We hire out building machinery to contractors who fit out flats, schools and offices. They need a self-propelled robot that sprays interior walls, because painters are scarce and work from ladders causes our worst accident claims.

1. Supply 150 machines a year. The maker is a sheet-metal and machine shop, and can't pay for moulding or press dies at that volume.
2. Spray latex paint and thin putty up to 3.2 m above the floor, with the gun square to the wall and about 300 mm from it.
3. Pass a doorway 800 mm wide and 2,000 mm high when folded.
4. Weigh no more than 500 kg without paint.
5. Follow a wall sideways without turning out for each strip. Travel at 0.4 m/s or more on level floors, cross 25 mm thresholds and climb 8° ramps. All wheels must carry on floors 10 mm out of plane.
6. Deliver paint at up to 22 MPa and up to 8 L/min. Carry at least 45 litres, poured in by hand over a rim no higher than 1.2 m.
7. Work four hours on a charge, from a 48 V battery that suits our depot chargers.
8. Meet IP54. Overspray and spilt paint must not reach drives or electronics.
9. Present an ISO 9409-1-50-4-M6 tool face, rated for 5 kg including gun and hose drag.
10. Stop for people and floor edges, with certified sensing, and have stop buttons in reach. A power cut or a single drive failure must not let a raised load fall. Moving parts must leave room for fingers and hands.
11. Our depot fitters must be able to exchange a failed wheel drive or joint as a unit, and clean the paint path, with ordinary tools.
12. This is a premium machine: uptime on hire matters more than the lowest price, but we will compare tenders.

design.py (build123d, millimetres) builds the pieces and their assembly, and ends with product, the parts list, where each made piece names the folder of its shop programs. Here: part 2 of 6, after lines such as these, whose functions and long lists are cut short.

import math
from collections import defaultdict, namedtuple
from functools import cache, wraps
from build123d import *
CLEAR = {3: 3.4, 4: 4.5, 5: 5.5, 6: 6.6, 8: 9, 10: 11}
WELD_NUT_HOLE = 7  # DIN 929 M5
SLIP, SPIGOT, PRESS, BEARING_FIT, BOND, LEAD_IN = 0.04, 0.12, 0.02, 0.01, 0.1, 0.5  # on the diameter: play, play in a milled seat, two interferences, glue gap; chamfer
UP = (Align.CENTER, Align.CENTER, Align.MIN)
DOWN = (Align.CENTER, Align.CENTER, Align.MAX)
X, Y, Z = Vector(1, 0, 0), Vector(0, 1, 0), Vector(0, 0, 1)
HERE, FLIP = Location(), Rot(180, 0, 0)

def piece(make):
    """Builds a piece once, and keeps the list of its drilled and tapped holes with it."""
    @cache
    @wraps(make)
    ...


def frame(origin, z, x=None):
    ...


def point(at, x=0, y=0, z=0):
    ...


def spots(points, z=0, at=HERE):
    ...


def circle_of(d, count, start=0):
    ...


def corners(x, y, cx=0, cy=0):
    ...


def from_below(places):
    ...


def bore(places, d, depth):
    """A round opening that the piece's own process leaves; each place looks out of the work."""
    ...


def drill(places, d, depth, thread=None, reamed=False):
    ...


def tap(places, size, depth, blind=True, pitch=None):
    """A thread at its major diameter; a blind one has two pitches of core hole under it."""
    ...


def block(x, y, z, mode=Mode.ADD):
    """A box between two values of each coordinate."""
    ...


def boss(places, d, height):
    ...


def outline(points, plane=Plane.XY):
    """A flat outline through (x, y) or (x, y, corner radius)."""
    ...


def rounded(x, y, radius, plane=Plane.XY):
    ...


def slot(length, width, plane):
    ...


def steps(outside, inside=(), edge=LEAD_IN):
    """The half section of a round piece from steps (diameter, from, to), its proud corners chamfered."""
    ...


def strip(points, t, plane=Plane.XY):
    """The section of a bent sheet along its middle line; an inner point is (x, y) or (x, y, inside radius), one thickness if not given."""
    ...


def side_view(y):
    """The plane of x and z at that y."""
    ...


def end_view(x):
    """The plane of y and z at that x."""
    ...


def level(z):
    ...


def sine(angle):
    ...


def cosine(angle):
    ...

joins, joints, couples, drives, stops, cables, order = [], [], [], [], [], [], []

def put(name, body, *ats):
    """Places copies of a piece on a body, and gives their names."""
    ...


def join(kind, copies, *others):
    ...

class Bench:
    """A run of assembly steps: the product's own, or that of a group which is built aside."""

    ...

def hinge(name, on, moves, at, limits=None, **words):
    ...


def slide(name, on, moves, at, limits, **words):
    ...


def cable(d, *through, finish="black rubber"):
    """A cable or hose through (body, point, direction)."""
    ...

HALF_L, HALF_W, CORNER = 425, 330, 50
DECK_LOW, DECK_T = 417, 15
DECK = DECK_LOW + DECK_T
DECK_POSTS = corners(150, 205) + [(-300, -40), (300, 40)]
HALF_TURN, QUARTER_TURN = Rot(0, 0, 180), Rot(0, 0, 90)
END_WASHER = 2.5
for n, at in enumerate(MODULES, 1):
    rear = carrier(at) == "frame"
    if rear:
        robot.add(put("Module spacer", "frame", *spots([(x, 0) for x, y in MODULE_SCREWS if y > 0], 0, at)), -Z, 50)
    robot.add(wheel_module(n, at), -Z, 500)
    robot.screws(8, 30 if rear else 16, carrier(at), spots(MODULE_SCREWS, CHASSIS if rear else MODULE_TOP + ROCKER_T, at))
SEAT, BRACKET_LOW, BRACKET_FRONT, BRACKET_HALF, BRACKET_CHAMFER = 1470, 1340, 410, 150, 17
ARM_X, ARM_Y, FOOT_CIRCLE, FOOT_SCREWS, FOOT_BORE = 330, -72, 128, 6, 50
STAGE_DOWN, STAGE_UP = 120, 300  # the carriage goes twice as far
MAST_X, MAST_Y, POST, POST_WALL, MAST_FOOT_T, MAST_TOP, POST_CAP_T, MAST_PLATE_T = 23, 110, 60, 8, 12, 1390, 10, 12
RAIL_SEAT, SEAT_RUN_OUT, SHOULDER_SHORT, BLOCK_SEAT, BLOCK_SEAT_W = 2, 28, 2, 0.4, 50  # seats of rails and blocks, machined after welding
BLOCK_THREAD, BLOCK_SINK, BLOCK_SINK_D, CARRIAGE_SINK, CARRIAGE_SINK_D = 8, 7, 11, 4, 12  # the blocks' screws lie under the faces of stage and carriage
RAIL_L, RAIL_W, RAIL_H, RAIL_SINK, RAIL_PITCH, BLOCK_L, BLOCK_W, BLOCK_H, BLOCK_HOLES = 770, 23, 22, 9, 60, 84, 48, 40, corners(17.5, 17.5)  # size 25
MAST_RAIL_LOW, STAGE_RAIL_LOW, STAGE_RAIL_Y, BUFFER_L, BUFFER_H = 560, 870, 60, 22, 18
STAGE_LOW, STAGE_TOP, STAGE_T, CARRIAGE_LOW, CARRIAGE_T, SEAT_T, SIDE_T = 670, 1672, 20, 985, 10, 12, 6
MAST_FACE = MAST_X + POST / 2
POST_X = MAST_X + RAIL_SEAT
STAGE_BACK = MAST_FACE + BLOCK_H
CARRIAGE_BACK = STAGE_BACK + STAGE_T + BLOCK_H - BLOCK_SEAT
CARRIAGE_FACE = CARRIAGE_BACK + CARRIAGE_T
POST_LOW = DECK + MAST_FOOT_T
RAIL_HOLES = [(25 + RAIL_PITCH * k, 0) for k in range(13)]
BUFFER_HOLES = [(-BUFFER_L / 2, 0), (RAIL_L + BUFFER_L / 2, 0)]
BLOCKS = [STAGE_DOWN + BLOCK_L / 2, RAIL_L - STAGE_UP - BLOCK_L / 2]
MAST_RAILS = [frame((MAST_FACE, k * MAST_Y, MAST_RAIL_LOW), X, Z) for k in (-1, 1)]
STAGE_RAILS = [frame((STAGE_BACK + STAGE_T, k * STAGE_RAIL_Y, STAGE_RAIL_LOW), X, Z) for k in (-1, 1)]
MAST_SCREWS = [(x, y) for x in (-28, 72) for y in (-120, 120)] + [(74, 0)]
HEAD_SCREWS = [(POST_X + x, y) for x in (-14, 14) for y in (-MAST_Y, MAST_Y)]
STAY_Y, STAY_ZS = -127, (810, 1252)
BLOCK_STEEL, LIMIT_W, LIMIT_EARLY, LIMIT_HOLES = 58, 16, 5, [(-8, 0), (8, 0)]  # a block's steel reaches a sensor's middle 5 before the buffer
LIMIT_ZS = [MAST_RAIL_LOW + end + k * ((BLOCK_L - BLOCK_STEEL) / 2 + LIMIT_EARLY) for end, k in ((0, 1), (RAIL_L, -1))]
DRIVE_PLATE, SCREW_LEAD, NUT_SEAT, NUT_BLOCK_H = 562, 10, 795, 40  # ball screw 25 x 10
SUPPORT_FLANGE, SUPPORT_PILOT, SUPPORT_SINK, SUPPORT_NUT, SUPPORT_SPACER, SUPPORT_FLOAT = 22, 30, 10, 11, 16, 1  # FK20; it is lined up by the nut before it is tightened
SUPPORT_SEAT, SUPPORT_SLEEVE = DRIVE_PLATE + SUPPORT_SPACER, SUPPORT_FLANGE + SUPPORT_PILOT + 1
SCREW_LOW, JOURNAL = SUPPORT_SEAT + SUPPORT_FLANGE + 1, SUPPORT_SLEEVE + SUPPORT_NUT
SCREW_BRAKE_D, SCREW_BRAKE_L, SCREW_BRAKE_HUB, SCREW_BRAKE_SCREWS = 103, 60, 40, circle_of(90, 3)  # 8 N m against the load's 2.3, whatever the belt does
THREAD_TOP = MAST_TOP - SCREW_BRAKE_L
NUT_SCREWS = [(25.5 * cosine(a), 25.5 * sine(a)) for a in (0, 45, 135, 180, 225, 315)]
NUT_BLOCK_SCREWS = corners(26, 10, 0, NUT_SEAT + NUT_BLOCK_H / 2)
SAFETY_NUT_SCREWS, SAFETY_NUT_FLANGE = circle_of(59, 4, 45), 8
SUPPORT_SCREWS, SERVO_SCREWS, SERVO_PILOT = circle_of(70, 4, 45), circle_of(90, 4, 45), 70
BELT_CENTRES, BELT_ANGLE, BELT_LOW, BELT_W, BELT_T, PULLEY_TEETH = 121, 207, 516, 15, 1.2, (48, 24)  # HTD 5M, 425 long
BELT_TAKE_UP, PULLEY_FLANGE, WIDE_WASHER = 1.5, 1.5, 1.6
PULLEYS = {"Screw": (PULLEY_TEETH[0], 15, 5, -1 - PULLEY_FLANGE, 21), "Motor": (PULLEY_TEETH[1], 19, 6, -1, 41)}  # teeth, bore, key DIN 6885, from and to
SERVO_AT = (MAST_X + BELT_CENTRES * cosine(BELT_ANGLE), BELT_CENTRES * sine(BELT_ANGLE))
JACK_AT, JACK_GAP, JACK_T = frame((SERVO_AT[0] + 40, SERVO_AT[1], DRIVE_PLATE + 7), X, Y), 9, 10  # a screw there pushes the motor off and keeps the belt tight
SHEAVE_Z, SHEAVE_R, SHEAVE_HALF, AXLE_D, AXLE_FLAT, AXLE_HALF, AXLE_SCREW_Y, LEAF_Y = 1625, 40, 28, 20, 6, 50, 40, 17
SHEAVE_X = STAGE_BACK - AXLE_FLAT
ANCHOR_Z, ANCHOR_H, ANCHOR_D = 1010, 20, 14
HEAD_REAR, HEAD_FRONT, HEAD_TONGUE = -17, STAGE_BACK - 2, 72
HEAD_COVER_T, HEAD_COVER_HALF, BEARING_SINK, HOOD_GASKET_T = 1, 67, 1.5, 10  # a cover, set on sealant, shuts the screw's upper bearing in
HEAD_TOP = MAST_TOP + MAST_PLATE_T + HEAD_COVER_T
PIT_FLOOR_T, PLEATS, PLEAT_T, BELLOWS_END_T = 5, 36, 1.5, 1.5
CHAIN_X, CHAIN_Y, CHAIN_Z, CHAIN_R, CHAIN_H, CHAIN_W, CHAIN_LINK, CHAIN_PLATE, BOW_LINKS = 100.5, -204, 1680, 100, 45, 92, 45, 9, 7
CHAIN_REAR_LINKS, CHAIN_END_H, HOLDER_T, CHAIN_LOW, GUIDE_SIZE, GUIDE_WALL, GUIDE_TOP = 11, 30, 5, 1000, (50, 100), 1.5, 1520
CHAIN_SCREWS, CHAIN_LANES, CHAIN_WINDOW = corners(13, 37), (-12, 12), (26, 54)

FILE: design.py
FIXED_END, MOVING_END = Pos(CHAIN_X - CHAIN_R, CHAIN_Y, CHAIN_LOW), Pos(CHAIN_X + CHAIN_R, CHAIN_Y, BRACKET_LOW + HOLDER_T)
HOSE_D, FRONT_T, EYE_BORE, EYE_WIRE, EYE_PAD, EYE_TILT, EYE_SCREWS = 18, 3, 28, 5, 20, 20, [(27, 0), (43, 0)]
EYE_RISE = EYE_BORE / 2 + EYE_WIRE + 0.5
HOSE_EYE_AT = frame((BRACKET_FRONT, -128, 1376), X, Z) * Rot(0, 0, -EYE_TILT)


def block_screws(rails, t):
    return [at for rail in rails for along in BLOCKS for at in spots(BLOCK_HOLES, BLOCK_H + t, rail * Pos(along, 0))]


def rail_section(gap):
    w, waist = RAIL_W / 2 + gap, 8.3 + gap
    side = [(w, 0), (w, 7), (waist, 10), (waist, 13), (w, 16), (w, RAIL_H - 2 + gap), (w - 2, RAIL_H + gap)]
    return outline(side + [(-y, z) for y, z in side[::-1]], Plane.YZ)


@piece
def make_rail():
    with BuildPart() as rail:
        extrude(rail_section(0), RAIL_L, dir=X)
        bore(spots(RAIL_HOLES, RAIL_H), 7, RAIL_H)
        bore(spots(RAIL_HOLES, RAIL_H), 11, RAIL_SINK)
    return rail.part


@piece
def make_rail_block():
    with BuildPart() as slider:
        block((-BLOCK_STEEL / 2, BLOCK_STEEL / 2), (-BLOCK_W / 2, BLOCK_W / 2), (5.5, BLOCK_H))
        block((-BLOCK_L / 2, BLOCK_L / 2), (1 - BLOCK_W / 2, BLOCK_W / 2 - 1), (5.5, BLOCK_H - 1))
        extrude(rail_section(0.05), BLOCK_L, both=True, mode=Mode.SUBTRACT)
        tap(spots(BLOCK_HOLES, BLOCK_H), 6, BLOCK_THREAD)
    return slider.part


@piece
def make_buffer():
    with BuildPart() as buffer:
        Box(BUFFER_L, 36, BUFFER_H, align=UP)
        bore([FLIP], CLEAR[6], BUFFER_H)
    return buffer.part


@piece
def make_mast_foot():
    with BuildPart() as plate:
        extrude(rounded((-45, 86), (-152, 152), 10, level(DECK)), MAST_FOOT_T)
        drill(spots(MAST_SCREWS, POST_LOW), CLEAR[10], MAST_FOOT_T)
        bore(spots([(POST_X, -MAST_Y), (POST_X, MAST_Y)], POST_LOW), 20, MAST_FOOT_T)  # vents of the posts
    return plate.part


def limit_at(z):
    return frame((MAST_X + 4, MAST_Y + POST / 2, z), Y, X)


@piece
def make_mast_post(side):
    """Its rail lies against a shoulder on the inner side of the seat."""
    y, face, high = side * MAST_Y, (MAST_FACE, MAST_FACE + RAIL_SEAT), MAST_RAIL_LOW + RAIL_L
    with BuildPart() as post:
        block((POST_X - POST / 2, POST_X + POST / 2), (y - POST / 2, y + POST / 2), (POST_LOW, MAST_TOP - POST_CAP_T))
        with Locations((POST_X, y, 0)):
            Box(POST - 2 * POST_WALL, POST - 2 * POST_WALL, MAST_TOP, align=UP, mode=Mode.SUBTRACT)
        block(face, (y - side * RAIL_W / 2, y + side * POST), (MAST_RAIL_LOW, high), Mode.SUBTRACT)
        for end, k in ((MAST_RAIL_LOW, -1), (high, 1)):
            block(face, (y - POST, y + POST), (end - k * SHOULDER_SHORT, end + k * SEAT_RUN_OUT), Mode.SUBTRACT)
        tap(spots(RAIL_HOLES + BUFFER_HOLES, 0, MAST_RAILS[side > 0]), 6, POST_WALL - RAIL_SEAT, blind=False)
        if side < 0:
            tap([frame((POST_X - POST / 2, STAY_Y, z), -X) for z in STAY_ZS], 6, POST_WALL, blind=False)
        else:
            tap([at for z in LIMIT_ZS for at in spots(LIMIT_HOLES, 0, limit_at(z))], 3, POST_WALL, blind=False)
    return post.part


@piece
def make_post_cap():
    with BuildPart() as cap:
        Box(POST, POST, POST_CAP_T, align=UP)
        tap(spots([(x - POST_X, 0) for x, y in HEAD_SCREWS if y > 0], POST_CAP_T), 8, POST_CAP_T, blind=False)
    return cap.part


@piece
def make_drive_plate():
    y = MAST_Y - POST / 2
    with BuildPart() as plate:
        extrude(outline([(62, -y), (62, y), (-10, y), (-45, -5, 10), (-135, -5, 6), (-135, -103, 6), (-22, -103, 6), (-22, -y)], level(DRIVE_PLATE - MAST_PLATE_T)), MAST_PLATE_T, dir=Z)
        bore([Pos(MAST_X, 0, DRIVE_PLATE)], 57 + SUPPORT_FLOAT, MAST_PLATE_T)
        tap(spots(SUPPORT_SCREWS, DRIVE_PLATE, Pos(MAST_X, 0)), 6, MAST_PLATE_T, blind=False)
        bore([Pos(*SERVO_AT, DRIVE_PLATE)], SERVO_PILOT + 2 * BELT_TAKE_UP, MAST_PLATE_T)  # the motor shifts in its wide holes to tighten the belt
        drill(spots(SERVO_SCREWS, DRIVE_PLATE, Pos(*SERVO_AT)), 6 + 2 * BELT_TAKE_UP, MAST_PLATE_T)
    return plate.part


@piece
def make_jack_lug():
    with BuildPart() as lug:
        block((-15, 15), (-7, 8), (JACK_GAP, JACK_GAP + JACK_T))
        tap([Pos(0, 0, JACK_GAP + JACK_T)], 6, JACK_T, blind=False)
    return lug.part


@piece
def make_support_spacer():
    with BuildPart() as spacer:
        extrude(rounded((-37, 37), (-37, 37), 6), SUPPORT_SPACER)
        bore([FLIP], 57 + SUPPORT_FLOAT, SUPPORT_SPACER)
        drill(spots(SUPPORT_SCREWS, SUPPORT_SPACER), CLEAR[6], SUPPORT_SPACER)
    return spacer.part


def anchors(x):
    return [(x, -LEAF_Y), (x, LEAF_Y)]


@piece
def make_mast_head(seat=42 + SPIGOT):
    """The screw's upper bearing 6004 finds its place in the seat, and is bonded there."""
    top, end = MAST_TOP + MAST_PLATE_T, -MAST_Y - POST / 2
    half = [(HEAD_REAR, end, 6), (62, end, 6), (62, -HEAD_TONGUE, 6), (HEAD_FRONT, -HEAD_TONGUE, 3)]
    with BuildPart() as head:
        extrude(outline(half + [(x, -y, r) for x, y, r in half[::-1]], level(MAST_TOP)), MAST_PLATE_T, dir=Z)
        drill(spots(SCREW_BRAKE_SCREWS, top, Pos(MAST_X, 0)), CLEAR[5], MAST_PLATE_T)
        bore([Pos(MAST_X, 0, top)], seat, MAST_PLATE_T)
        bore(spots(HEAD_SCREWS, top), CLEAR[8], MAST_PLATE_T)
        tap(spots(anchors(SHEAVE_X - SHEAVE_R), top), 8, MAST_PLATE_T, blind=False)
    return head.part


def head_patch():
    return rounded((HEAD_REAR, HEAD_FRONT), (-HEAD_COVER_HALF, HEAD_COVER_HALF), 3)


@piece
def make_head_cover():
    with BuildPart() as cover:
        extrude(head_patch(), HEAD_COVER_T)
        bore(spots(anchors(SHEAVE_X - SHEAVE_R), HEAD_COVER_T), CLEAR[8], HEAD_COVER_T)
        bore(spots(SCREW_BRAKE_SCREWS, HEAD_COVER_T, Pos(MAST_X, 0)), CLEAR[5], HEAD_COVER_T)
    return cover.part


@piece
def make_hood_gasket():
    """Closed-cell foam: it grips the chain anchors, and fills the notch of the hood's floor."""
    with BuildPart() as gasket:
        extrude(head_patch(), HOOD_GASKET_T)
        bore(spots(anchors(SHEAVE_X - SHEAVE_R), HOOD_GASKET_T), ANCHOR_D - 0.5, HOOD_GASKET_T)
    return gasket.part


@piece
def make_ball_screw():
    """z = 0 is the shoulder on the fixed bearing."""
    low, end, top = BELT_LOW - 2 - SCREW_LOW, THREAD_TOP - SCREW_LOW, MAST_TOP - SCREW_LOW
    with BuildPart() as screw:
        revolve(steps([(15 - SLIP / 2, low, -JOURNAL), (20, -JOURNAL, 0), (25, 0, end), (20 + BEARING_FIT, end, top + MAST_PLATE_T - BEARING_SINK + LEAD_IN)]), Axis.Z)
        block((4.5, 9.5), (-2.48, 2.48), (low + 2, low + 20))  # the pulley's key
        block((6.5, 12.5), (-2.98, 2.98), (end + 10, end + 40))  # the brake's key
        tap([Pos(0, 0, low) * FLIP], 6, 19)
    return screw.part


@piece
def make_ball_nut():
    """z = 0 is the flange's seat."""
    with BuildPart() as nut:
        revolve(steps([(62, -12, 0), (40 - SLIP, 0, 73)], [(25, -12, 73)], 0), Axis.Z)
        Box(70, 48, 200, mode=Mode.INTERSECT)
        bore(spots(NUT_SCREWS), CLEAR[6], 12)
    return nut.part


@piece
def make_screw_support():
    with BuildPart() as support:
        revolve(steps([(57, -SUPPORT_PILOT, 1)]), Axis.Z)
        extrude(rounded((-34, 34), (-34, 34), 6), SUPPORT_FLANGE)
        bore([Pos(0, 0, SUPPORT_FLANGE)], 30.2, SUPPORT_FLANGE + SUPPORT_PILOT)
        bore([Pos(0, 0, -SUPPORT_PILOT) * FLIP], 36, 2)
        bore(spots(SUPPORT_SCREWS, SUPPORT_FLANGE), CLEAR[6], SUPPORT_FLANGE)
        bore(spots(SUPPORT_SCREWS, SUPPORT_FLANGE), 11, SUPPORT_SINK)
    return support.part


@piece
def make_screw_brake():
    """It hangs under the mast's head, the encoder lowest."""
    top = SCREW_BRAKE_L
    with BuildPart() as brake:
        revolve(steps([(70, 0, 15), (SCREW_BRAKE_D, 15, top)], [(SCREW_BRAKE_HUB + 0.2, 0, top - 2), (46, top - 2, top)]), Axis.Z)
        tap(spots(SCREW_BRAKE_SCREWS, top), 5, 10)
    return brake.part


@piece
def make_screw_brake_hub():
    top = SCREW_BRAKE_L - BEARING_SINK
    with BuildPart() as hub:
        revolve(steps([(SCREW_BRAKE_HUB, 0, top - 3), (26, top - 3, top)], [(20 + SLIP, 0, top)], 0), Axis.Z)
        block((0, 12.8), (-3, 3), (0, top - 6), Mode.SUBTRACT)  # keyway DIN 6885
    return hub.part


@piece
def make_lift_motor():
    with BuildPart() as motor:
        extrude(rounded((-40, 40), (-40, 40), 4), 10)
        extrude(outline([p for a, b in ((1, 1), (-1, 1), (-1, -1), (1, -1)) for p in ([(40 * a, 14 * b), (14 * a, 40 * b)][::a * b])], level(10)), 150, dir=Z)
        boss([Pos(0, 0, -3)], SERVO_PILOT, 3)
        boss([Pos(0, 0, 160)], 62, 22)
        bore([Pos(0, 0, -3) * FLIP], 25.2, 40)
        bore(spots(SERVO_SCREWS, 10), CLEAR[6], 10)
    return motor.part


@piece
def make_lift_motor_shaft():
    with BuildPart() as shaft:
        revolve(steps([(19 - SLIP / 2, -40, -5), (25, -5, 36.8)]), Axis.Z)
        block((6, 12), (-2.98, 2.98), (-37, -12))  # key
        tap([Pos(0, 0, -40) * FLIP], 6, 14)
    return shaft.part


def pulley_radius(teeth):
    return 5 * teeth / (2 * math.pi) - 0.57


@piece
def make_pulley(name):
    """z = 0 is the belt's lower edge. The screw's pulley carries the belt on its flange; the motor's has its flange above."""
    teeth, shaft, key, low, top = PULLEYS[name]
    r, edge = pulley_radius(teeth), BELT_W + 1
    rim = [(2 * r + 6, low, -1), (2 * r, -1, edge)] if name == "Screw" else [(2 * r, low, edge), (2 * r + 6, edge, edge + PULLEY_FLANGE)]
    with BuildPart() as pulley:
        revolve(steps([*rim, (shaft + 14, rim[-1][2], top)], [(shaft, low, top)], 0), Axis.Z)
        with Locations((0, 0, -1)), PolarLocations(r, teeth):
            Box(4.2, 3, edge + 1, align=UP, mode=Mode.SUBTRACT)
        block((0, shaft / 2 + key / 2 - 0.2), (-key / 2, key / 2), (low, top), Mode.SUBTRACT)
    return pulley.part


@piece
def make_belt():
    big, small = (pulley_radius(teeth) for teeth in PULLEY_TEETH)
    lean = math.degrees(math.asin((big - small) / BELT_CENTRES))
    with BuildPart() as belt:
        for off, mode in ((BELT_T, Mode.ADD), (0, Mode.SUBTRACT)):
            a, b = ((x + (r + off) * sine(lean), (r + off) * cosine(lean)) for x, r in ((0, big), (BELT_CENTRES, small)))
            with BuildSketch():
                with BuildLine():
                    ThreePointArc(a, (-big - off, 0), (a[0], -a[1]))
                    Line((a[0], -a[1]), (b[0], -b[1]))
                    ThreePointArc((b[0], -b[1]), (BELT_CENTRES + small + off, 0), b)
                    Line(b, a)
                make_face()
            extrude(amount=BELT_W, dir=Z, mode=mode)
    return belt.part


@piece
def make_nut_block():
    """About the screw's axis, on the nut's flange."""
    front = STAGE_BACK - MAST_X
    with BuildPart() as nut_block:
        block((-35, front), (-40, 40), (0, NUT_BLOCK_H))
        bore([FLIP], 40, NUT_BLOCK_H)
        tap(from_below(spots(NUT_SCREWS)), 6, 15)
        tap(spots(SAFETY_NUT_SCREWS, NUT_BLOCK_H), 5, 14)
        tap([frame((front, y, z - NUT_SEAT), X) for y, z in NUT_BLOCK_SCREWS], 8, 18)
    return nut_block.part


@piece
def make_safety_nut():
    """It stands on the nut block, round the ball nut's end, and carries the stage only when the ball nut fails.
    Its thread has play in the screw's, and is drawn as a bore that clears the screw. The shims under its flange, up to 2.5 thick, which centre that play aren't drawn"""
    with BuildPart() as nut:
        revolve(steps([(70, 0, SAFETY_NUT_FLANGE), (48, SAFETY_NUT_FLANGE, 60)], [(41, 0, 35), (26, 35, 60)]), Axis.Z)
        bore(spots(SAFETY_NUT_SCREWS, SAFETY_NUT_FLANGE), CLEAR[5], SAFETY_NUT_FLANGE)
    return nut.part


def axle_screws(x):
    return [frame((x, k * AXLE_SCREW_Y, SHEAVE_Z), -X) for k in (-1, 1)]


@piece
def make_stage_plate(sunk=True):
    half, notch, face = BRACKET_HALF, SHEAVE_HALF + 2, STAGE_BACK + STAGE_T
    with BuildPart() as plate:
        extrude(outline([(-half, STAGE_LOW, 10), (half, STAGE_LOW, 10), (half, STAGE_TOP, 10), (notch, STAGE_TOP), (notch, SHEAVE_Z - SHEAVE_R - 6, 10), (-notch, SHEAVE_Z - SHEAVE_R - 6, 10), (-notch, STAGE_TOP), (-half, STAGE_TOP, 10)], end_view(STAGE_BACK)), STAGE_T, dir=X)
        drill(block_screws(MAST_RAILS, STAGE_T), CLEAR[6], STAGE_T)
        if sunk:
            bore(block_screws(MAST_RAILS, STAGE_T), BLOCK_SINK_D, BLOCK_SINK)
        drill(spots(NUT_BLOCK_SCREWS, 0, Location(end_view(face))), CLEAR[8], STAGE_T)
        tap([at for rail in STAGE_RAILS for at in spots(RAIL_HOLES + BUFFER_HOLES, 0, rail)], 6, STAGE_T, blind=False)
        tap(axle_screws(STAGE_BACK), 8, STAGE_T, blind=False)
    return plate.part


@piece
def make_bellows():
    """It shuts the slot under the stage plate, from the pit's floor up."""
    rear, front, low = STAGE_BACK, STAGE_BACK + STAGE_T, DECK + PIT_FLOOR_T
    first, last = low + BELLOWS_END_T / 2, STAGE_LOW - BELLOWS_END_T / 2
    fold = lambda off: [((rear, front - PLEAT_T)[k % 2] + off, first + (last - first) * k / PLEATS) for k in range(PLEATS + 1)]
    with BuildPart() as bellows:
        extrude(outline(fold(0) + fold(PLEAT_T)[::-1], Plane.XZ), BRACKET_HALF, both=True)
        for z in (low, STAGE_LOW - BELLOWS_END_T):
            block((rear, front), (-BRACKET_HALF, BRACKET_HALF), (z, z + BELLOWS_END_T))
    return bellows.part


@piece
def make_sheave_axle():
    """Along z; the flats that seat on the stage look along x."""
    with BuildPart() as axle:
        Cylinder(AXLE_D / 2, 2 * AXLE_HALF)
        for k in (-1, 1):
            block((AXLE_FLAT, AXLE_D), (-AXLE_D, AXLE_D), (k * (SHEAVE_HALF + 1), k * AXLE_HALF), Mode.SUBTRACT)
            block((-AXLE_FLAT, -AXLE_D), (-AXLE_D, AXLE_D), (k * (SHEAVE_HALF + 1), k * AXLE_HALF), Mode.SUBTRACT)
        drill([frame((AXLE_FLAT, 0, k * AXLE_SCREW_Y), X) for k in (-1, 1)], CLEAR[8], 2 * AXLE_FLAT)
    return axle.part


@piece
def make_sheave():
    tread, rim, w = 2 * SHEAVE_R - 10, 2 * SHEAVE_R + 4, SHEAVE_HALF
    with BuildPart() as sheave:
        revolve(steps([(rim, -w, 3 - w), (tread, 3 - w, -9), (rim, -9, 9), (tread, 9, w - 3), (rim, w - 3, w)], [(30.2, -w, w)]), Axis.Z)
    return sheave.part


@piece
def make_chain_anchor():
    with BuildPart() as anchor:
        Cylinder(4, 11, align=DOWN)
        Cylinder(ANCHOR_D / 2, 22, align=UP)
    return anchor.part


@piece
def make_limit_switch():
    with BuildPart() as switch:
        block((-16, 48), (-LIMIT_W / 2, LIMIT_W / 2), (0, 10))
        block((32, 48), (-LIMIT_W / 2, LIMIT_W / 2), (-3, 0))  # sensing face, 3 from the block
        bore(spots(LIMIT_HOLES, 10), CLEAR[3], 10)
    return switch.part


@piece
def make_carriage_plate(machined=True):
    with BuildPart() as plate:
        extrude(outline([(-92, CARRIAGE_LOW, 10), (92, CARRIAGE_LOW, 10), (BRACKET_HALF, BRACKET_LOW), (BRACKET_HALF, SEAT), (-BRACKET_HALF, SEAT), (-BRACKET_HALF, BRACKET_LOW)], end_view(CARRIAGE_BACK)), CARRIAGE_T, dir=X)
        screws = block_screws(STAGE_RAILS, CARRIAGE_T - BLOCK_SEAT)
        drill(screws, CLEAR[6], CARRIAGE_T)
        if machined:
            bore(screws, CARRIAGE_SINK_D, CARRIAGE_SINK)
            for y in (-STAGE_RAIL_Y, STAGE_RAIL_Y):
                block((CARRIAGE_BACK, CARRIAGE_BACK + BLOCK_SEAT), (y - BLOCK_SEAT_W / 2, y + BLOCK_SEAT_W / 2), (CARRIAGE_LOW, SEAT), Mode.SUBTRACT)
    return plate.part


@piece
def make_anchor_block():
    with BuildPart() as lug:
        block((SHEAVE_X + SHEAVE_R - 10, CARRIAGE_BACK), (-28, 28), (ANCHOR_Z - ANCHOR_H, ANCHOR_Z))
        tap(spots(anchors(SHEAVE_X + SHEAVE_R), ANCHOR_Z), 8, ANCHOR_H, blind=False)
    return lug.part


@piece
def make_bracket_side():
    top, c = SEAT - SEAT_T, BRACKET_CHAMFER
    with BuildPart() as side:
        extrude(outline([(CARRIAGE_FACE, BRACKET_LOW), (BRACKET_FRONT - c, BRACKET_LOW), (BRACKET_FRONT, BRACKET_LOW + c), (BRACKET_FRONT, top), (CARRIAGE_FACE, top)], Plane.XZ), SIDE_T / 2, both=True)
    return side.part

@piece
def make_bracket_front():
    t, c = FRONT_T, BRACKET_CHAMFER
    with BuildPart() as front:
        extrude(strip([(BRACKET_FRONT - t / 2, SEAT - SEAT_T), (BRACKET_FRONT - t / 2, BRACKET_LOW + c + 0.6), (BRACKET_FRONT - c + 1, BRACKET_LOW + 3)], t, Plane.XZ), BRACKET_HALF - SIDE_T, both=True)
        drill(spots(EYE_SCREWS, 0, HOSE_EYE_AT), WELD_NUT_HOLE, t)
    return front.part


@piece
def make_hose_eye():
    """The hose runs freely through it, so that lift and arm both draw on the turns in the well."""
    with BuildPart() as eye:
        extrude(rounded((-EYE_PAD / 2, EYE_SCREWS[-1][0] + 7), (-EYE_PAD / 2, EYE_PAD / 2), 5), 2)
        with Locations(Pos(0, 0, EYE_RISE) * Rot(90, 0, 0)):
            Torus((EYE_BORE + EYE_WIRE) / 2, EYE_WIRE / 2)
        bore(spots(EYE_SCREWS, 2), CLEAR[5], 2)
    return eye.part


@piece
def make_grommet(hole, bore_d, t):
    """For a sheet of that thickness, whose outer face is z = 0."""
    with BuildPart() as grommet:
        revolve(steps([(1.15 * hole, -t - 2, -t), (hole, -t, 0), (hole + 6, 0, 2)], [(bore_d, -t - 2, 2)]), Axis.Z)
    return grommet.part


@piece
def make_blanking_plug():
    """Set in sealant. It ends flush with the back of the sheet, where an upright of the tower stands."""
    with BuildPart() as plug:
        revolve(steps([(12 - BOND, -SHELL_T, 0), (18, 0, 2)]), Axis.Z)
    return plug.part


@piece
def make_arm_seat():
    with BuildPart() as seat:
        block((CARRIAGE_FACE, BRACKET_FRONT), (-BRACKET_HALF, BRACKET_HALF), (SEAT - SEAT_T, SEAT))
        bore([Pos(ARM_X, ARM_Y, SEAT)], FOOT_BORE, SEAT_T)
        tap(spots(circle_of(FOOT_CIRCLE, FOOT_SCREWS), SEAT, Pos(ARM_X, ARM_Y)), 8, SEAT_T, blind=False)
    return seat.part


@piece
def make_chain_guide():
    """A tube that keeps the chain's fixed run upright; about the fixed end."""
    with BuildPart() as guide:
        with BuildSketch():
            Rectangle(*GUIDE_SIZE)
            Rectangle(*(side - 2 * GUIDE_WALL for side in GUIDE_SIZE), mode=Mode.SUBTRACT)
        extrude(amount=GUIDE_TOP - CHAIN_LOW)
    return guide.part


@piece
def make_guide_floor():
    with BuildPart() as floor:
        Box(*GUIDE_SIZE, FRONT_T, align=DOWN)
        bore(spots(CHAIN_SCREWS), CLEAR[5], FRONT_T)
        bore(spots([(0, y) for y in CHAIN_LANES]), 12, FRONT_T)
    return floor.part


def chain_window():
    x, y = (side / 2 for side in CHAIN_WINDOW)
    return rounded((-x, x), (-y, y), 6)


@piece
def make_chain_holder():
    """A shelf on the side of the arm's bracket; about the moving end."""
    with BuildPart() as holder:
        block((-CHAIN_H / 2, CHAIN_H / 2), (-CHAIN_W / 2, -BRACKET_HALF - CHAIN_Y), (-HOLDER_T, 0))
        extrude(chain_window(), -HOLDER_T, mode=Mode.SUBTRACT)
        bore(spots(CHAIN_SCREWS), CLEAR[5], HOLDER_T)
    return holder.part


@piece
def make_chain_end():
    with BuildPart() as end:
        Box(CHAIN_H, CHAIN_W, CHAIN_END_H, align=UP)
        extrude(chain_window(), CHAIN_END_H, mode=Mode.SUBTRACT)
        tap(from_below(spots(CHAIN_SCREWS)), 5, 12)
    return end.part


@piece
def make_cable_chain():
    """The links that don't change their shape: the bow, which rises half as fast as the carriage, and the run in the guide.
    The links that roll in and out between these and the two ends are drawn as the strands of their side plates"""
    links = [Pos(CHAIN_X - CHAIN_R, CHAIN_Z - CHAIN_LINK * (i + 0.5)) * HALF_TURN for i in range(CHAIN_REAR_LINKS)]
    links += [Pos(CHAIN_X, CHAIN_Z) * Rot(0, 0, 180 * (i + 0.5) / BOW_LINKS) * Pos(CHAIN_R * cosine(90 / BOW_LINKS), 0) for i in range(BOW_LINKS)]
    near, inner, outer, rear = side_view(CHAIN_Y - CHAIN_W / 2), CHAIN_R - CHAIN_H / 2, CHAIN_R + CHAIN_H / 2, CHAIN_Z - CHAIN_LINK * CHAIN_REAR_LINKS
    arc = lambda r: [(CHAIN_X + r * cosine(180 * i / BOW_LINKS), CHAIN_Z + r * sine(180 * i / BOW_LINKS)) for i in range(BOW_LINKS + 1)]
    band = [*arc(outer), (CHAIN_X - outer, rear), (CHAIN_X - inner, rear), *arc(inner)[::-1]]
    with BuildPart() as chain:
        for across in (0, CHAIN_W - CHAIN_PLATE):
            extrude(outline(band, near.offset(-across)), CHAIN_PLATE, dir=Y)
        with Locations(*[Location(near) * at * Pos(k * (CHAIN_H / 2 - 3), 0, -1) for at in links for k in (-1, 1)]):
            Box(4, 22, CHAIN_W - 2, align=DOWN)  # cross bars
        with Locations(*[Location(near) * at * Pos(0, 1 - CHAIN_LINK / 2) for at in links]):
            Box(CHAIN_H + 6, 1.5, 1.5, align=DOWN, mode=Mode.SUBTRACT)  # seams between the links
    return chain.part


def guides(bench, rails, body, rider, length):
    """Two rails with their blocks and end buffers."""
    bench.add(put("Rail", body, *rails), X, 100)
    bench.screws(6, length, body, [at for rail in rails for at in spots(RAIL_HOLES, RAIL_H - RAIL_SINK, rail)])
    sliders = [bench.add(put("Rail block", rider, *[rail * Pos(along, 0) for rail in rails]), Z, RAIL_L) for along in BLOCKS]
    buffers = bench.add(put("Rail buffer", body, *[at for rail in rails for at in spots(BUFFER_HOLES, 0, rail)]), X, 100)
    bench.screws(6, length + 5, body, [at for rail in rails for at in spots(BUFFER_HOLES, BUFFER_H, rail)])
    return [{"at": -STAGE_DOWN, "between": [sliders[0][0], buffers[0]]}, {"at": STAGE_UP, "between": [sliders[1][0], buffers[1]]}]


mast_foot = put("Mast foot", "frame", HERE)
mast = Bench("mast", mast_foot)
posts = mast.add(put("Near mast post", "frame", HERE) + put("Far mast post", "frame", HERE), Z, 100)
drive_plate = mast.add(put("Drive plate", "frame", HERE), -X, 200)
join("weld", posts, mast_foot, drive_plate)
join("weld", mast.add(put("Jack lug", "frame", JACK_AT), Z, 50), drive_plate)
for cap, post in zip(mast.add(put("Post cap", "frame", *spots([(POST_X, -MAST_Y), (POST_X, MAST_Y)], MAST_TOP - POST_CAP_T)), Z, 50), posts):
    join("weld", [cap], [post])

lift = Bench("lift")
lift.steps += mast.steps
SCREW_AT, MOTOR_AT = Pos(MAST_X, 0, SCREW_LOW), Pos(*SERVO_AT, DRIVE_PLATE)
lift.add(put("Support spacer", "frame", Pos(MAST_X, 0, DRIVE_PLATE)), Z, 100)
lift.add(put("Screw support", "frame", Pos(MAST_X, 0, SUPPORT_SEAT)) + put("Screw support sleeve", "lift screw", SCREW_AT * FLIP), Z, 100)
lift.screws(6, 40, "frame", spots(SUPPORT_SCREWS, SUPPORT_SEAT + SUPPORT_FLANGE - SUPPORT_SINK, Pos(MAST_X, 0)))
ball_screw, ball_nut = put("Ball screw", "lift screw", SCREW_AT), put("Ball nut", "stage", Pos(MAST_X, 0, NUT_SEAT))
spindle = Bench("ball screw", ball_screw + ball_nut)
spindle.add(put("Nut block", "stage", Pos(MAST_X, 0, NUT_SEAT)), Z, 700)
spindle.screws(6, 25, "stage", from_below(spots(NUT_SCREWS, NUT_SEAT - 12, Pos(MAST_X, 0))))
spindle.add(put("Safety nut", "stage", Pos(MAST_X, 0, NUT_SEAT + NUT_BLOCK_H)), Z, 650)
spindle.screws(5, 20, "stage", spots(SAFETY_NUT_SCREWS, NUT_SEAT + NUT_BLOCK_H + SAFETY_NUT_FLANGE, Pos(MAST_X, 0)))
lift.add(spindle, Z, 1000)
lift.add(put("Screw lock nut", "lift screw", SCREW_AT * Pos(0, 0, -SUPPORT_SLEEVE) * FLIP), -Z, 45)
lift_motor = lift.add(put("Lift motor", "frame", MOTOR_AT) + put("Lift motor shaft", "lift motor", MOTOR_AT), Z, 300)
lift.screws(6, 35, "frame", spots(SERVO_SCREWS, 10, MOTOR_AT))
lift.add(put("Wide washer", "frame", *from_below(spots(SERVO_SCREWS, -MAST_PLATE_T, MOTOR_AT))), -Z, 20)
lift.add(put("Lock nut M6", "frame", *from_below(spots(SERVO_SCREWS, -MAST_PLATE_T - WIDE_WASHER, MOTOR_AT))), -Z, 20)
small_pulley = lift.add(put("Motor pulley", "lift motor", Pos(*SERVO_AT, BELT_LOW)), -Z, 45)
belt = lift.add(put("Lift belt", "frame", Pos(MAST_X, 0, BELT_LOW) * Rot(0, 0, BELT_ANGLE)), -Z, 35)
large_pulley = lift.add(put("Screw pulley", "lift screw", Pos(MAST_X, 0, BELT_LOW)), -Z, 35)
for name, body, centre in (("Screw", "lift screw", (MAST_X, 0)), ("Motor", "lift motor", SERVO_AT)):
    under = Pos(*centre, BELT_LOW + PULLEYS[name][3]) * FLIP
    lift.add(put("Pulley washer", body, under), -Z, 20)
    lift.screws(6, 20, body, [under * Pos(0, 0, END_WASHER)])
stops += [{"joint": "lift", **stop} for stop in guides(lift, MAST_RAILS, "frame", "stage", 20)]
lift.screws(6, 25, "frame", [JACK_AT * Pos(0, 0, 25)])
lift.add(put("Screw brake", "frame", Pos(MAST_X, 0, THREAD_TOP)) + put("Screw brake hub", "lift screw", Pos(MAST_X, 0, THREAD_TOP)), Z, 100)
mast_head = lift.add(put("Mast head", "frame", HERE), Z, 100)
lift.screws(8, 20, "frame", spots(HEAD_SCREWS, MAST_TOP + MAST_PLATE_T))
TOP_BEARING_AT = Pos(MAST_X, 0, MAST_TOP - BEARING_SINK)
top_bearing = lift.add(put("Top bearing inner ring", "lift screw", TOP_BEARING_AT) + put("Top bearing outer ring", "frame", TOP_BEARING_AT), Z, 50)
join("press", top_bearing[:1], ball_screw)
join("glue", top_bearing[1:], mast_head)
head_cover = lift.add(put("Head cover", "frame", Pos(0, 0, MAST_TOP + MAST_PLATE_T)), Z, 50)
lift.screws(5, 20, "frame", spots(SCREW_BRAKE_SCREWS, HEAD_TOP, Pos(MAST_X, 0)), "Button")
lift.add(put("Chain anchor", "frame", *spots(anchors(SHEAVE_X - SHEAVE_R), HEAD_TOP)), Z, 50)
join("glue", lift.add(put("Hood gasket", "frame", Pos(0, 0, HEAD_TOP)), Z, 50), head_cover)
lift.add(put("Limit switch", "frame", *map(limit_at, LIMIT_ZS)), Y, 50)
lift.screws(3, 16, "frame", [at for z in LIMIT_ZS for at in spots(LIMIT_HOLES, 10, limit_at(z))])
stage_plate = lift.add(put("Stage plate", "stage", HERE), X, 100)
lift.screws(6, 20, "stage", block_screws(MAST_RAILS, STAGE_T - BLOCK_SINK))
lift.screws(8, 35, "stage", spots(NUT_BLOCK_SCREWS, 0, Location(end_view(STAGE_BACK + STAGE_T))))
SHEAVE_AT = frame((SHEAVE_X, 0, SHEAVE_Z), Y, X)
axle = put("Sheave axle", "stage", SHEAVE_AT)
roller = Bench("sheave", axle)
sheave = roller.add(put("Sheave sleeve", "stage", SHEAVE_AT * Pos(0, 0, -SHEAVE_HALF - 0.5)) + put("Sheave", "sheave", SHEAVE_AT), Y, 100)
join("glue", sheave[:1], axle)
lift.add(roller, -X, 100)
lift.screws(8, 30, "stage", axle_screws(SHEAVE_X - AXLE_FLAT))
stops += [{"joint": "carriage", **stop} for stop in guides(lift, STAGE_RAILS, "stage", "carriage", 25)]
carriage_plate = put("Carriage plate", "carriage", HERE)
carriage = Bench("carriage", carriage_plate)
sides = carriage.add(put("Bracket side", "carriage", *[Pos(0, k * (BRACKET_HALF - SIDE_T / 2)) for k in (-1, 1)]), X, 100)
arm_seat = carriage.add(put("Arm seat", "carriage", HERE), Z, 100)
join("weld", carriage_plate, sides, arm_seat, carriage.add(put("Anchor block", "carriage", HERE), -X, 100))
bracket_front = carriage.add(put("Bracket front", "carriage", HERE), X, 100)
join("weld", sides, arm_seat, bracket_front)
join("weld", carriage.add(put("Weld nut", "carriage", *from_below(spots(EYE_SCREWS, -FRONT_T, HOSE_EYE_AT))), [X * -40, Z * -60]), bracket_front)
join("weld", sides[:1], carriage.add(put("Chain holder", "carriage", MOVING_END), -Y, 100))
carriage.add(put("Chain anchor", "carriage", *spots(anchors(SHEAVE_X + SHEAVE_R), ANCHOR_Z)), Z, 50)
carriage.add(put("Hose eye", "carriage", HOSE_EYE_AT), X, 50)
carriage.screws(5, 10, "carriage", spots(EYE_SCREWS, 2, HOSE_EYE_AT))
lift.add(carriage, X, 100)
lift.screws(6, 12, "carriage", block_screws(STAGE_RAILS, CARRIAGE_T - BLOCK_SEAT - CARRIAGE_SINK), "Button")
bellows = lift.add(put("Stage bellows", "stage", HERE), X, 100)
join("glue", bellows, stage_plate)

slide("lift", "frame", "stage", Pos(MAST_FACE, -MAST_Y, NUT_SEAT), [-STAGE_DOWN, STAGE_UP])
slide("carriage", "stage", "carriage", Pos(STAGE_BACK + STAGE_T, -STAGE_RAIL_Y, BRACKET_LOW), [-STAGE_DOWN, STAGE_UP])
hinge("lift screw", "frame", "lift screw", SCREW_AT)
hinge("lift motor", "frame", "lift motor", MOTOR_AT)
hinge("sheave", "stage", "sheave", SHEAVE_AT)
couples += [{"follows": "lift screw", "drive": "lift", "ratio": -360 / SCREW_LEAD, "between": ball_screw + ball_nut, "unit": True},
            {"follows": "lift motor", "drive": "lift screw", "between": small_pulley + large_pulley, "belt": belt[0]},
            {"follows": "carriage", "drive": "lift", "ratio": 1, "cable": True}]  # by the leaf chains over the sheave
drives.append({"joint": "lift", "by": lift_motor, "rated": 2600, "peak": 7500, "speed": 100, "brake": True})
for y in (-LEAF_Y, LEAF_Y):  # leaf chains LH 0822, drawn as round cables
    cable(10, ("frame", (SHEAVE_X - SHEAVE_R, y, HEAD_TOP + 22), Z),
          *[("stage", (SHEAVE_X - SHEAVE_R * cosine(a), y, SHEAVE_Z + SHEAVE_R * sine(a)), (sine(a), 0, cosine(a))) for a in range(0, 181, 45)], ("carriage", (SHEAVE_X + SHEAVE_R, y, ANCHOR_Z + 22), -Z), finish="blackened steel")


# ================================================================ cabinet
SHELL_T, ROOF, TOWER_FRONT, SHELL_SEAM, LOCKER_TOP = 1.5, 1655, 175, 133, 1160
HOPPER_LEDGE, HEAD_LOW, RECESS_Y = 1060, 1458, -102
RECESS_X, WELL_HALF, WELL_FLOOR, WELL_REAR = -40, 176, 940, 171  # the bracket leaves 26 for fingers beside it and 100 for a hand between it and the hose's turns, ISO 13854
FINGER_GAP = 28  # the cable chain's holder runs in a recess of tower and locker that stands so far off it
CHAIN_GAP, CHAIN_BACK, CHAIN_WAY = CHAIN_Y - CHAIN_W / 2 - FINGER_GAP, CHAIN_X + CHAIN_R - CHAIN_H / 2 - FINGER_GAP, CHAIN_X + CHAIN_R + 100
EDGE_W, EDGE_H, EDGE_HALF, EDGE_LEAD = 22, 25, WELL_HALF - 4, (WELL_REAR + 14, -160)
BULKHEAD_AT, EARTH_WAY, GUN_LEAD_WAY = (frame((x, -WELL_HALF, WELL_FLOOR + 25), Y, Z) for x in (375, 342, 320))
UPRIGHT, UPRIGHT_WALL, UPRIGHT_TOP, UPRIGHT_OUT = 25, 2, 1520, 305
UPRIGHTS = [(TOWER_FRONT - SHELL_T - UPRIGHT / 2, k * (UPRIGHT_OUT - UPRIGHT / 2)) for k in (-1, 1)] + [(RECESS_X + SHELL_T + UPRIGHT / 2, HALF_W - SHELL_T - UPRIGHT / 2)]
LUG_W, LUG_D, LUG_T = 50, 25, 10
# The stage plate shuts the lift's slot, between two brushes, under a wiper and over a bellows. What falls into the hood on the mast's head runs off
# at its front. What falls down the slot lands in a pit, which drains through the deck into the drip tray
HOOD_REAR, HOOD_LOW, HOOD_NOTCH, ROOF_NOTCH, BRUSH_W, CHEEK_LOW = -27.5, 1411, (36, 54), (14, -132), 10, 925
PIT_REAR, PIT_FRONT, PIT_HALF, PIT_TOP, SILL_H = HEAD_FRONT - 2, WELL_REAR + 4, WELL_HALF + 3, WELL_FLOOR - 3, 80  # inside
PIT_LOW, PIT_MOUTH, PIT_DRAIN, PIT_DRAIN_D, PIT_SCREWS = DECK + PIT_FLOOR_T, MAST_Y + POST / 2, (142, 110), 40, corners(20, 70, 142)
PARTITION_X, PARTITION_TOP, PARTITION_HOLE = 128, LOCKER_TOP - 5, 25  # it parts the paint's locker from the electrical panel
PUMP_WAY, LOOM_WAY = (frame((PARTITION_X, -251, z), X, Y) for z in (835, 520))
GUIDE_DRAIN = frame((PARTITION_X - 10, -PIT_HALF - SHELL_T, 870), -Y)  # a tube leads here from the floor of the cable chain's guide
EYE_Y = 225  # eyes to tow and lash it, not to lift it
STRIP_Z, STRIP_H, SIDE_STRIP, REAR_STRIP = 1610, 18, (-121, 310), (84, 262)
STRIP_RIM = 3  # a light goes in from outside, and its lens is bonded on the wall all round
FAN, FAN_T, FAN_PITCH, FANS, FAR_STOP, CHARGE_AT = 120, 38, 105, [(60, 700), (-220, 1535)], (80, 1350), (60, 560)
BEACON_AT, BEACON_W, BEACON_L, BEACON_H, BEACON_SCREWS = (-358, -72), 56, 216, 42, [(6, -80), (6, 80)]
BEACON_LEAD = (3 - BEACON_W / 2, 90)
SENSOR_PLUG_AT, SENSOR_PLUG_L, LEVEL_SCREWS = (-380, 231), 92, [(-18, 0), (18, 0)]
FLOOR_SENSORS = [Pos(156, -312), Pos(156, 312) * HALF_TURN] + [Pos(k * 408, y) * Rot(0, 0, 90 * k) for k in (-1, 1) for y in (-110, 110)]
FLOOR_LOOK = 35  # each looks outward past the ledge, and meets the floor 260 beyond the skirt
FLOOR_SENSOR_SCREWS = [(-19, 0), (19, 0)]
NEAR_WALL, FAR_WALL, REAR_WALL = frame((0, -HALF_W, 0), -Y, X), frame((0, HALF_W, 0), Y, -X), frame((-HALF_L, 0, 0), -X, -Y)
NEAR_STOP, REAR_STOP, FRONT_STOP = NEAR_WALL * Pos(-200, 1500), REAR_WALL * Pos(190, 1350), frame((HALF_L, 230, 1080), X, Y)


def lug_places(sides, ends):
    inset = SHELL_T + LUG_D / 2
    return [Pos(x, k * (HALF_W - inset), DECK) for x in sides for k in (-1, 1)] + [Pos(end * (HALF_L - inset), y, DECK) * Rot(0, 0, 90) for end, y in ends]


TOWER_LUGS, LOCKER_LUGS = lug_places((-292, 60), [(-1, -170), (-1, 170)]), lug_places((220,), [(1, -170), (1, 170)])

# A door is drawn about the middle of its outer face; it hangs on its left and latches on its right
Door = namedtuple("Door", "w h at")
DOORS = {"Main": Door(464, 994, NEAR_WALL * Pos(-115, 947)), "Upper": Door(216, 291, NEAR_WALL * Pos(252, 997.5)), "Lower": Door(216, 377, NEAR_WALL * Pos(252, 638.5)), "Rear": Door(524, 590, REAR_WALL * Pos(0, 745))}
DOOR_DEPTH, DOOR_GAP, DOOR_SWING, PIVOT, FRAME_DEPTH, FRAME_PLAY, FRAME_LAND = 16, 3, 106, 9, 21.5, 5, 16
GASKET_T, DOOR_PLAY = 8, 0.5  # the door's rim squeezes the foam to 5.5
PIVOT_PIN, PIVOT_BUSH, FLAG_T, FLAG_SCREW = 6, 8.5, 3, (13, -22)  # a pin is pushed out from inside the door, and a screw through its flag keeps it there
STANDOFF_D, STANDOFF_H = 12, PIVOT - SHELL_T - FLAG_T / 2
FLAG_HIDDEN = point(DOORS["Upper"].at, PIVOT + FLAG_SCREW[0] - DOORS["Upper"].w / 2, DOORS["Upper"].h / 2 + FLAG_SCREW[1])
DRIVER_WAY = frame((FLAG_HIDDEN.X, CHAIN_GAP, FLAG_HIDDEN.Z), Y)  # a driver reaches that screw through the well's side
LATCH_INSET, LATCH_W, LATCH_L, LATCH_T, LATCH_SCREWS, SPINDLE_Y, CAM_T, CAM_RAMP = 35, 26, 110, 5, [(0, -46), (0, 46)], -20, 4, 3.2
PORT_AT, PORT_W, PORT_H, PORT_SCREWS = (0, -132), 122, 30, [(-55, 0), (55, 0)]

CABLE_WINDOW, KERB_W, KERB_H = ((-330, -180), (-262, -160)), 8, 10  # a kerb keeps what is spilt on the deck out of the base

# Hopper, pump and manifold
HOPPER_AT, HOPPER_D, HOPPER_T, HOPPER_TOP, HOPPER_FOOT_T, HOPPER_SCREWS = (-228, 135), 340, 1.5, 1082, 5, circle_of(308, 4, 45)
LID_D, LID_H, LID_HOLE = 364, 21, 40
HOPPER_SEAL = (HOPPER_D - 1, HOPPER_D + 18, 3)  # stretched round the hopper and glued on the ledge
HANDLE_W, HANDLE_Y, HANDLE_TOP = 24, 93, 1050
RETURNS = [Rot(0, 0, a) * frame((HOPPER_D / 2, 0, 1050), X) for a in (24, 30)]  # welded stubs for the hoses of prime and relief valve, above the paint
STUB_D, STUB_WALL, STUB_IN, STUB_OUT = 8, 1, 8, 27
CONE_LOW, CONE_RISE, CONE_FLAT, OUTLET_D, OUTLET_R, OUTLET_Z, OUTLET_RUN, STRAINER_D = 462, 36, 36, 51, 76, 377, 60, 200  # 50 litres stand 39 under the brim
PUMP_AT, PUMP_MOUNTS, MOUNT_D, MOUNT_H, PUMP_OUTLET = (225, 135), corners(82, 165, 73, -85), 40, 20, (0, -55, 210)
PUMP_PISTON, PUMP_ROD, PUMP_STROKE, PUMP_CRANK, PUMP_MOTOR_Z, PUMP_H = 32, 22, 50, 380, 410, 498
# The suction line runs under the deck: hopper outlet, shut-off valve, a straight 2 inch hose and the pump's inlet elbow, all over a drip tray
FLANGE_S, FLANGE_T, FLANGE_SCREWS, SUCTION_BORE, SUCTION_OD, HOSE_TAIL, CLIP_W = 74, 8, corners(30, 30), 40, 63, 45, 12
VALVE_AT, VALVE_D, VALVE_L, ACTUATOR, VALVE_PAD = frame((HOPPER_AT[0] + OUTLET_R + OUTLET_RUN, HOPPER_AT[1], OUTLET_Z), X, Y), 66, 90, (55, 130), (40, 40, 6)
INLET_R, INLET_D, INLET_LOW, INLET_NUT, DRAIN_TAIL = 57, 50, 30, 15, (178, 361)
SUCTION_HOSE = PUMP_AT[0] - INLET_R - VALVE_AT.position.X - VALVE_L - 10
DRIP_HALF, DRIP_Y, DRIP_LOW, DRIP_RIMS, DRIP_FLANGE, DRIP_SCREWS = 262, (70, 180), 337, (400, 362), 22, [(14, -40), (14, 40)]
DRIP_ENDS = [Pos(k * DRIP_HALF, sum(DRIP_Y) / 2) * turn for k, turn in ((1, HERE), (-1, HALF_TURN))]
DRAIN_GROMMET = frame((DRAIN_TAIL[0], DRIP_Y[0], DRAIN_TAIL[1]), -Y)
MANIFOLD_AT, MANIFOLD_L, MANIFOLD_S, GALLERY, MANIFOLD_SCREWS = (213, -230), 182, 40, 8, [(40, -12), (138, 12)]
MANIFOLD_PORTS = {"inlet": 24, "transducer": 56, "prime": 88, "relief": 119, "filter": 158}  # the paint leaves through the filter, so that a blocked one opens the relief valve
PORT_STUD, PLUG_STUD, NIPPLE_H, FILTER_H = 12, 8, 34, 150  # taper studs DIN 3852 C, which seal in the thread

# Electrical panel behind the main door: each unit's size and place
PANEL_W, PANEL_H, PANEL_T, PANEL_DEPTH = 330, 1008, 4, 40
PANEL_AT = frame((-220, -108 - PANEL_T, DECK + PANEL_H / 2), -Y, X)
PANEL_FEET = [(x, -130) for x in (-340, -220, -100)]
UNITS = {"Arm control box": ((250, 140, 130, 14), (0, 400)), "Lift drive": ((60, 160, 120, 5), (-95, 0)), "Pump drive": ((130, 180, 130, 10), (50, 0)),
         "Converter 24 V": ((130, 70, 45, 10), (-65, -175)), "Converter 12 V": ((80, 60, 35, 6), (85, -175)), "Safety relay": ((80, 96, 110, 0), (-103, -300)),
         "Terminal block": ((150, 50, 45, 18), (45, -300)), "Main fuse": ((60, 40, 40, 0), (-112, -420)), "Precharge unit": ((36, 56, 90, 0), (123, -420)),
         "Navigation computer": ((70, 140, 130, 6), (103, 215))}
CONTACTOR, CONTACTORS = (56, 56, 70, 0), [(-29, -420), (52, -420)]
CASE_AT, CASE_W, CASE_H, CASE_D, CASE_WALL, CASE_FLOOR, CASE_LID_T, CASE_R = (-55, 215), 200, 140, 40, 8, 6, 2, 10
CASE_FEET, CASE_LID_SCREWS, GLAND_PITCH = corners(50, 30), corners(CASE_W / 2 - 5, CASE_H / 2 - 5), 35
GLANDS = {name: frame(((k - (len(row) - 1) / 2) * GLAND_PITCH, side * CASE_H / 2, 24), Y * side)  # one for each cable
          for side, row in ((-1, ("supply", "safety", "base", "drives", "deck")), (1, ("head", "arm", "computer", "gun"))) for k, name in enumerate(row)}
CASE_GLANDS = list(GLANDS.values())
CONTROLLER_W, CONTROLLER_H, CONTROLLER_HOLES, CONTROLLER_GAP = 160, 100, corners(75, 45) + corners(27, 19), 7


@piece
def make_deck():
    top = lambda points, at=HERE: spots(points, DECK, at)
    with BuildPart() as deck:
        extrude(rounded((-HALF_L, HALF_L), (-HALF_W, HALF_W), CORNER, level(DECK_LOW)), DECK_T)
        wet = (HOPPER_AT[1] - 40, HOPPER_AT[1] + 40)
        for xs, ys in (CABLE_WINDOW, ((HOPPER_AT[0] - 32, HOPPER_AT[0] + 152), wet), ((PUMP_AT[0] - 50, PUMP_AT[0] + 35), wet)):
            extrude(rounded(xs, ys, 20, level(DECK_LOW)), DECK_T, mode=Mode.SUBTRACT)
        bore(top([PIT_DRAIN]), PIT_DRAIN_D + 4, DECK_T)
        drill(top(DECK_POSTS), CLEAR[10], DECK_T)
        drill(TOWER_LUGS + LOCKER_LUGS + top(MANIFOLD_SCREWS, Pos(*MANIFOLD_AT)), CLEAR[6], DECK_T)
        drill(top(HOPPER_SCREWS, Pos(*HOPPER_AT)) + top(PIT_SCREWS), CLEAR[5], DECK_T)
        drill([at * Pos(0, 0, DECK) for at in FLOOR_SENSORS], 6, DECK_T)
        tap(top(MAST_SCREWS), 10, DECK_T, blind=False)
        tap(top(PUMP_MOUNTS, Pos(*PUMP_AT)), 8, DECK_T, blind=False)
        tap(top(PANEL_FEET), 6, DECK_T, blind=False)
        tap([at for end in DRIP_ENDS for at in from_below(spots(DRIP_SCREWS, DECK_LOW, end))], 5, DECK_T, blind=False)
        tap([at for sensor in FLOOR_SENSORS for at in from_below(spots(FLOOR_SENSOR_SCREWS, DECK_LOW, sensor))], 3, 10)
        tap(eye_places(), 10, 19)
    return deck.part


@piece
def make_cable_kerb():
    with BuildPart() as kerb:
        extrude(rounded(*[(a - KERB_W, b + KERB_W) for a, b in CABLE_WINDOW], 20 + KERB_W), KERB_H)
        extrude(rounded(*CABLE_WINDOW, 20), KERB_H, mode=Mode.SUBTRACT)
    return kerb.part


def eye_places():
    return [frame((-HALF_L, k * EYE_Y, DECK_LOW + DECK_T / 2), -X, Z) for k in (-1, 1)]


@piece
def make_eye_bolt():
    with BuildPart() as eye:
        revolve(outline([(0, -17), (5, -17), (5, 0), (12.5, 0), (12.5, 3), (8, 8), (0, 8)], Plane.XZ), Axis.Z)
        with Locations(Pos(0, 0, 22.5) * Rot(90, 0, 0)):
            Torus(17.5, 5)
    return eye.part


@piece
def make_floor_sensor():
    with BuildPart() as sensor:
        extrude(rounded((-25, 25), (-11, 11), 4), 12)
        boss([Pos(0, -2, 7) * Rot(-FLOOR_LOOK, 0, 0)], 14, 12)
        bore(spots(FLOOR_SENSOR_SCREWS, 12), CLEAR[3], 12)
    return sensor.part


def door_opening(door):
    with Locations(door.at):
        Box(door.w + 2 * DOOR_GAP, door.h + 2 * DOOR_GAP, SHELL_T, align=DOWN, mode=Mode.SUBTRACT)


def strip_places():
    return [(NEAR_WALL * Pos(SIDE_STRIP[0], STRIP_Z), SIDE_STRIP[1]), (FAR_WALL * Pos(-SIDE_STRIP[0], STRIP_Z), SIDE_STRIP[1]), (REAR_WALL * Pos(-REAR_STRIP[0], STRIP_Z), REAR_STRIP[1])]


def strip_outline(length, inset, plane):
    return rounded((inset - length / 2, length / 2 - inset), (inset - STRIP_H / 2, STRIP_H / 2 - inset), 4, plane)


def fan_places():
    return [FAR_WALL * Pos(-x, z) for x, z in FANS]

@piece
def make_tower_shell():
    h, r = SHELL_T / 2, CORNER - SHELL_T
    front, rear, y = TOWER_FRONT - h, h - HALF_L, HALF_W - h
    with BuildPart() as shell:
        extrude(strip([(front, CHAIN_GAP), (front, -y), (rear, -y, r), (rear, y, r), (front, y), (front, WELL_HALF)], SHELL_T, level(DECK)), ROOF - SHELL_T - DECK, dir=Z)
        block((SHELL_SEAM, 200), (-400, 400), (0, LOCKER_TOP), Mode.SUBTRACT)
        block((-450, RECESS_X), (RECESS_Y, 400), (HOPPER_LEDGE, HEAD_LOW), Mode.SUBTRACT)
        door_opening(DOORS["Main"])
        door_opening(DOORS["Rear"])
        for at, length in strip_places():
            extrude(strip_outline(length, STRIP_RIM, Plane(at)), -SHELL_T, mode=Mode.SUBTRACT)
        for at in fan_places():
            bore(spots(corners(FAN_PITCH / 2, FAN_PITCH / 2), 0, at), CLEAR[4], SHELL_T)
            for rise in range(-50, 51, 10):
                extrude(slot(2 * math.sqrt(56 ** 2 - rise ** 2), 6, Plane(at * Pos(0, rise))), -SHELL_T, mode=Mode.SUBTRACT)
        bore([FAR_WALL * Pos(-x, z) for x, z in (FAR_STOP, CHARGE_AT)] + [NEAR_STOP, REAR_STOP], 22.3, SHELL_T)
    return shell.part


@piece
def make_roof():
    front, (x, y) = TOWER_FRONT, ROOF_NOTCH
    with BuildPart() as roof:
        extrude(outline([(-HALF_L, -HALF_W, CORNER), (front, -HALF_W, 3), (front, CHAIN_GAP), (HOOD_REAR, CHAIN_GAP, 5), (HOOD_REAR, y, 5), (x, y, 5), (x, WELL_HALF, 5),
                         (front, WELL_HALF), (front, HALF_W, 3), (-HALF_L, HALF_W, CORNER)], level(ROOF - SHELL_T)), SHELL_T, dir=Z)
        bore(spots(BEACON_SCREWS, ROOF, Pos(*BEACON_AT)), CLEAR[4], SHELL_T)
        bore(spots([(6, 0)], ROOF, Pos(*BEACON_AT)), 12, SHELL_T)
        bore(spots([BEACON_LEAD], ROOF, Pos(*BEACON_AT)), 4, SHELL_T)
    return roof.part


@piece
def make_recess_plate(ceiling):
    """The floor or the ceiling of the recess."""
    rear, far = SHELL_T - HALF_L, HALF_W - SHELL_T
    with BuildPart() as plate:
        extrude(outline([(rear, RECESS_Y - SHELL_T), (RECESS_X + SHELL_T, RECESS_Y - SHELL_T), (RECESS_X + SHELL_T, far), (rear, far, CORNER - SHELL_T)]), SHELL_T)
        if ceiling:
            bore(spots([SENSOR_PLUG_AT], SHELL_T), 12.3, SHELL_T)
            bore(spots(LEVEL_SCREWS, SHELL_T, Pos(*HOPPER_AT)), CLEAR[3], SHELL_T)
        else:
            bore(spots([HOPPER_AT], SHELL_T), HOPPER_D + 4, SHELL_T)
    return plate.part


@piece
def make_recess_wall():
    x, y = RECESS_X + SHELL_T / 2, RECESS_Y - SHELL_T / 2
    with BuildPart() as wall:
        extrude(strip([(SHELL_T - HALF_L, y), (x, y), (x, HALF_W - SHELL_T)], SHELL_T, level(HOPPER_LEDGE)), HEAD_LOW - HOPPER_LEDGE, dir=Z)
    return wall.part


@piece
def make_cabinet_lug():
    with BuildPart() as lug:
        Box(LUG_W, LUG_D, LUG_T, align=UP)
        tap([FLIP], 6, LUG_T, blind=False)
    return lug.part


@piece
def make_locker_shell():
    x, y, r = HALF_L - SHELL_T / 2, HALF_W - SHELL_T / 2, CORNER - SHELL_T
    with BuildPart() as shell:
        extrude(strip([(SHELL_SEAM + 1, -y), (x, -y, r), (x, y, r), (SHELL_SEAM + 1, y)], SHELL_T, level(DECK)), LOCKER_TOP - SHELL_T - DECK, dir=Z)
        block((400, 450), (-WELL_HALF, WELL_HALF), (WELL_FLOOR, LOCKER_TOP), Mode.SUBTRACT)
        door_opening(DOORS["Upper"])
        door_opening(DOORS["Lower"])
        bore([FRONT_STOP], 22.3, SHELL_T)
    return shell.part


@piece
def make_locker_top(chain):
    """Drawn at the near side, where the cable chain dips through it. Its rear edge lies under the tower's front wall."""
    rear, out = TOWER_FRONT - SHELL_T + 0.2, -UPRIGHT_OUT - 0.5
    inner = [(CHAIN_WAY, -WELL_HALF), (CHAIN_WAY, CHAIN_GAP, 5), (rear, CHAIN_GAP)] if chain else [(WELL_REAR, -WELL_HALF), (WELL_REAR, out + UPRIGHT + 1), (rear, out + UPRIGHT + 1)]
    with BuildPart() as top:
        extrude(outline([(SHELL_SEAM + 1, -HALF_W), (HALF_L, -HALF_W, CORNER), (HALF_L, -WELL_HALF), *inner, (rear, out), (SHELL_SEAM + 1, out)]), SHELL_T / 2, both=True)
    return top.part
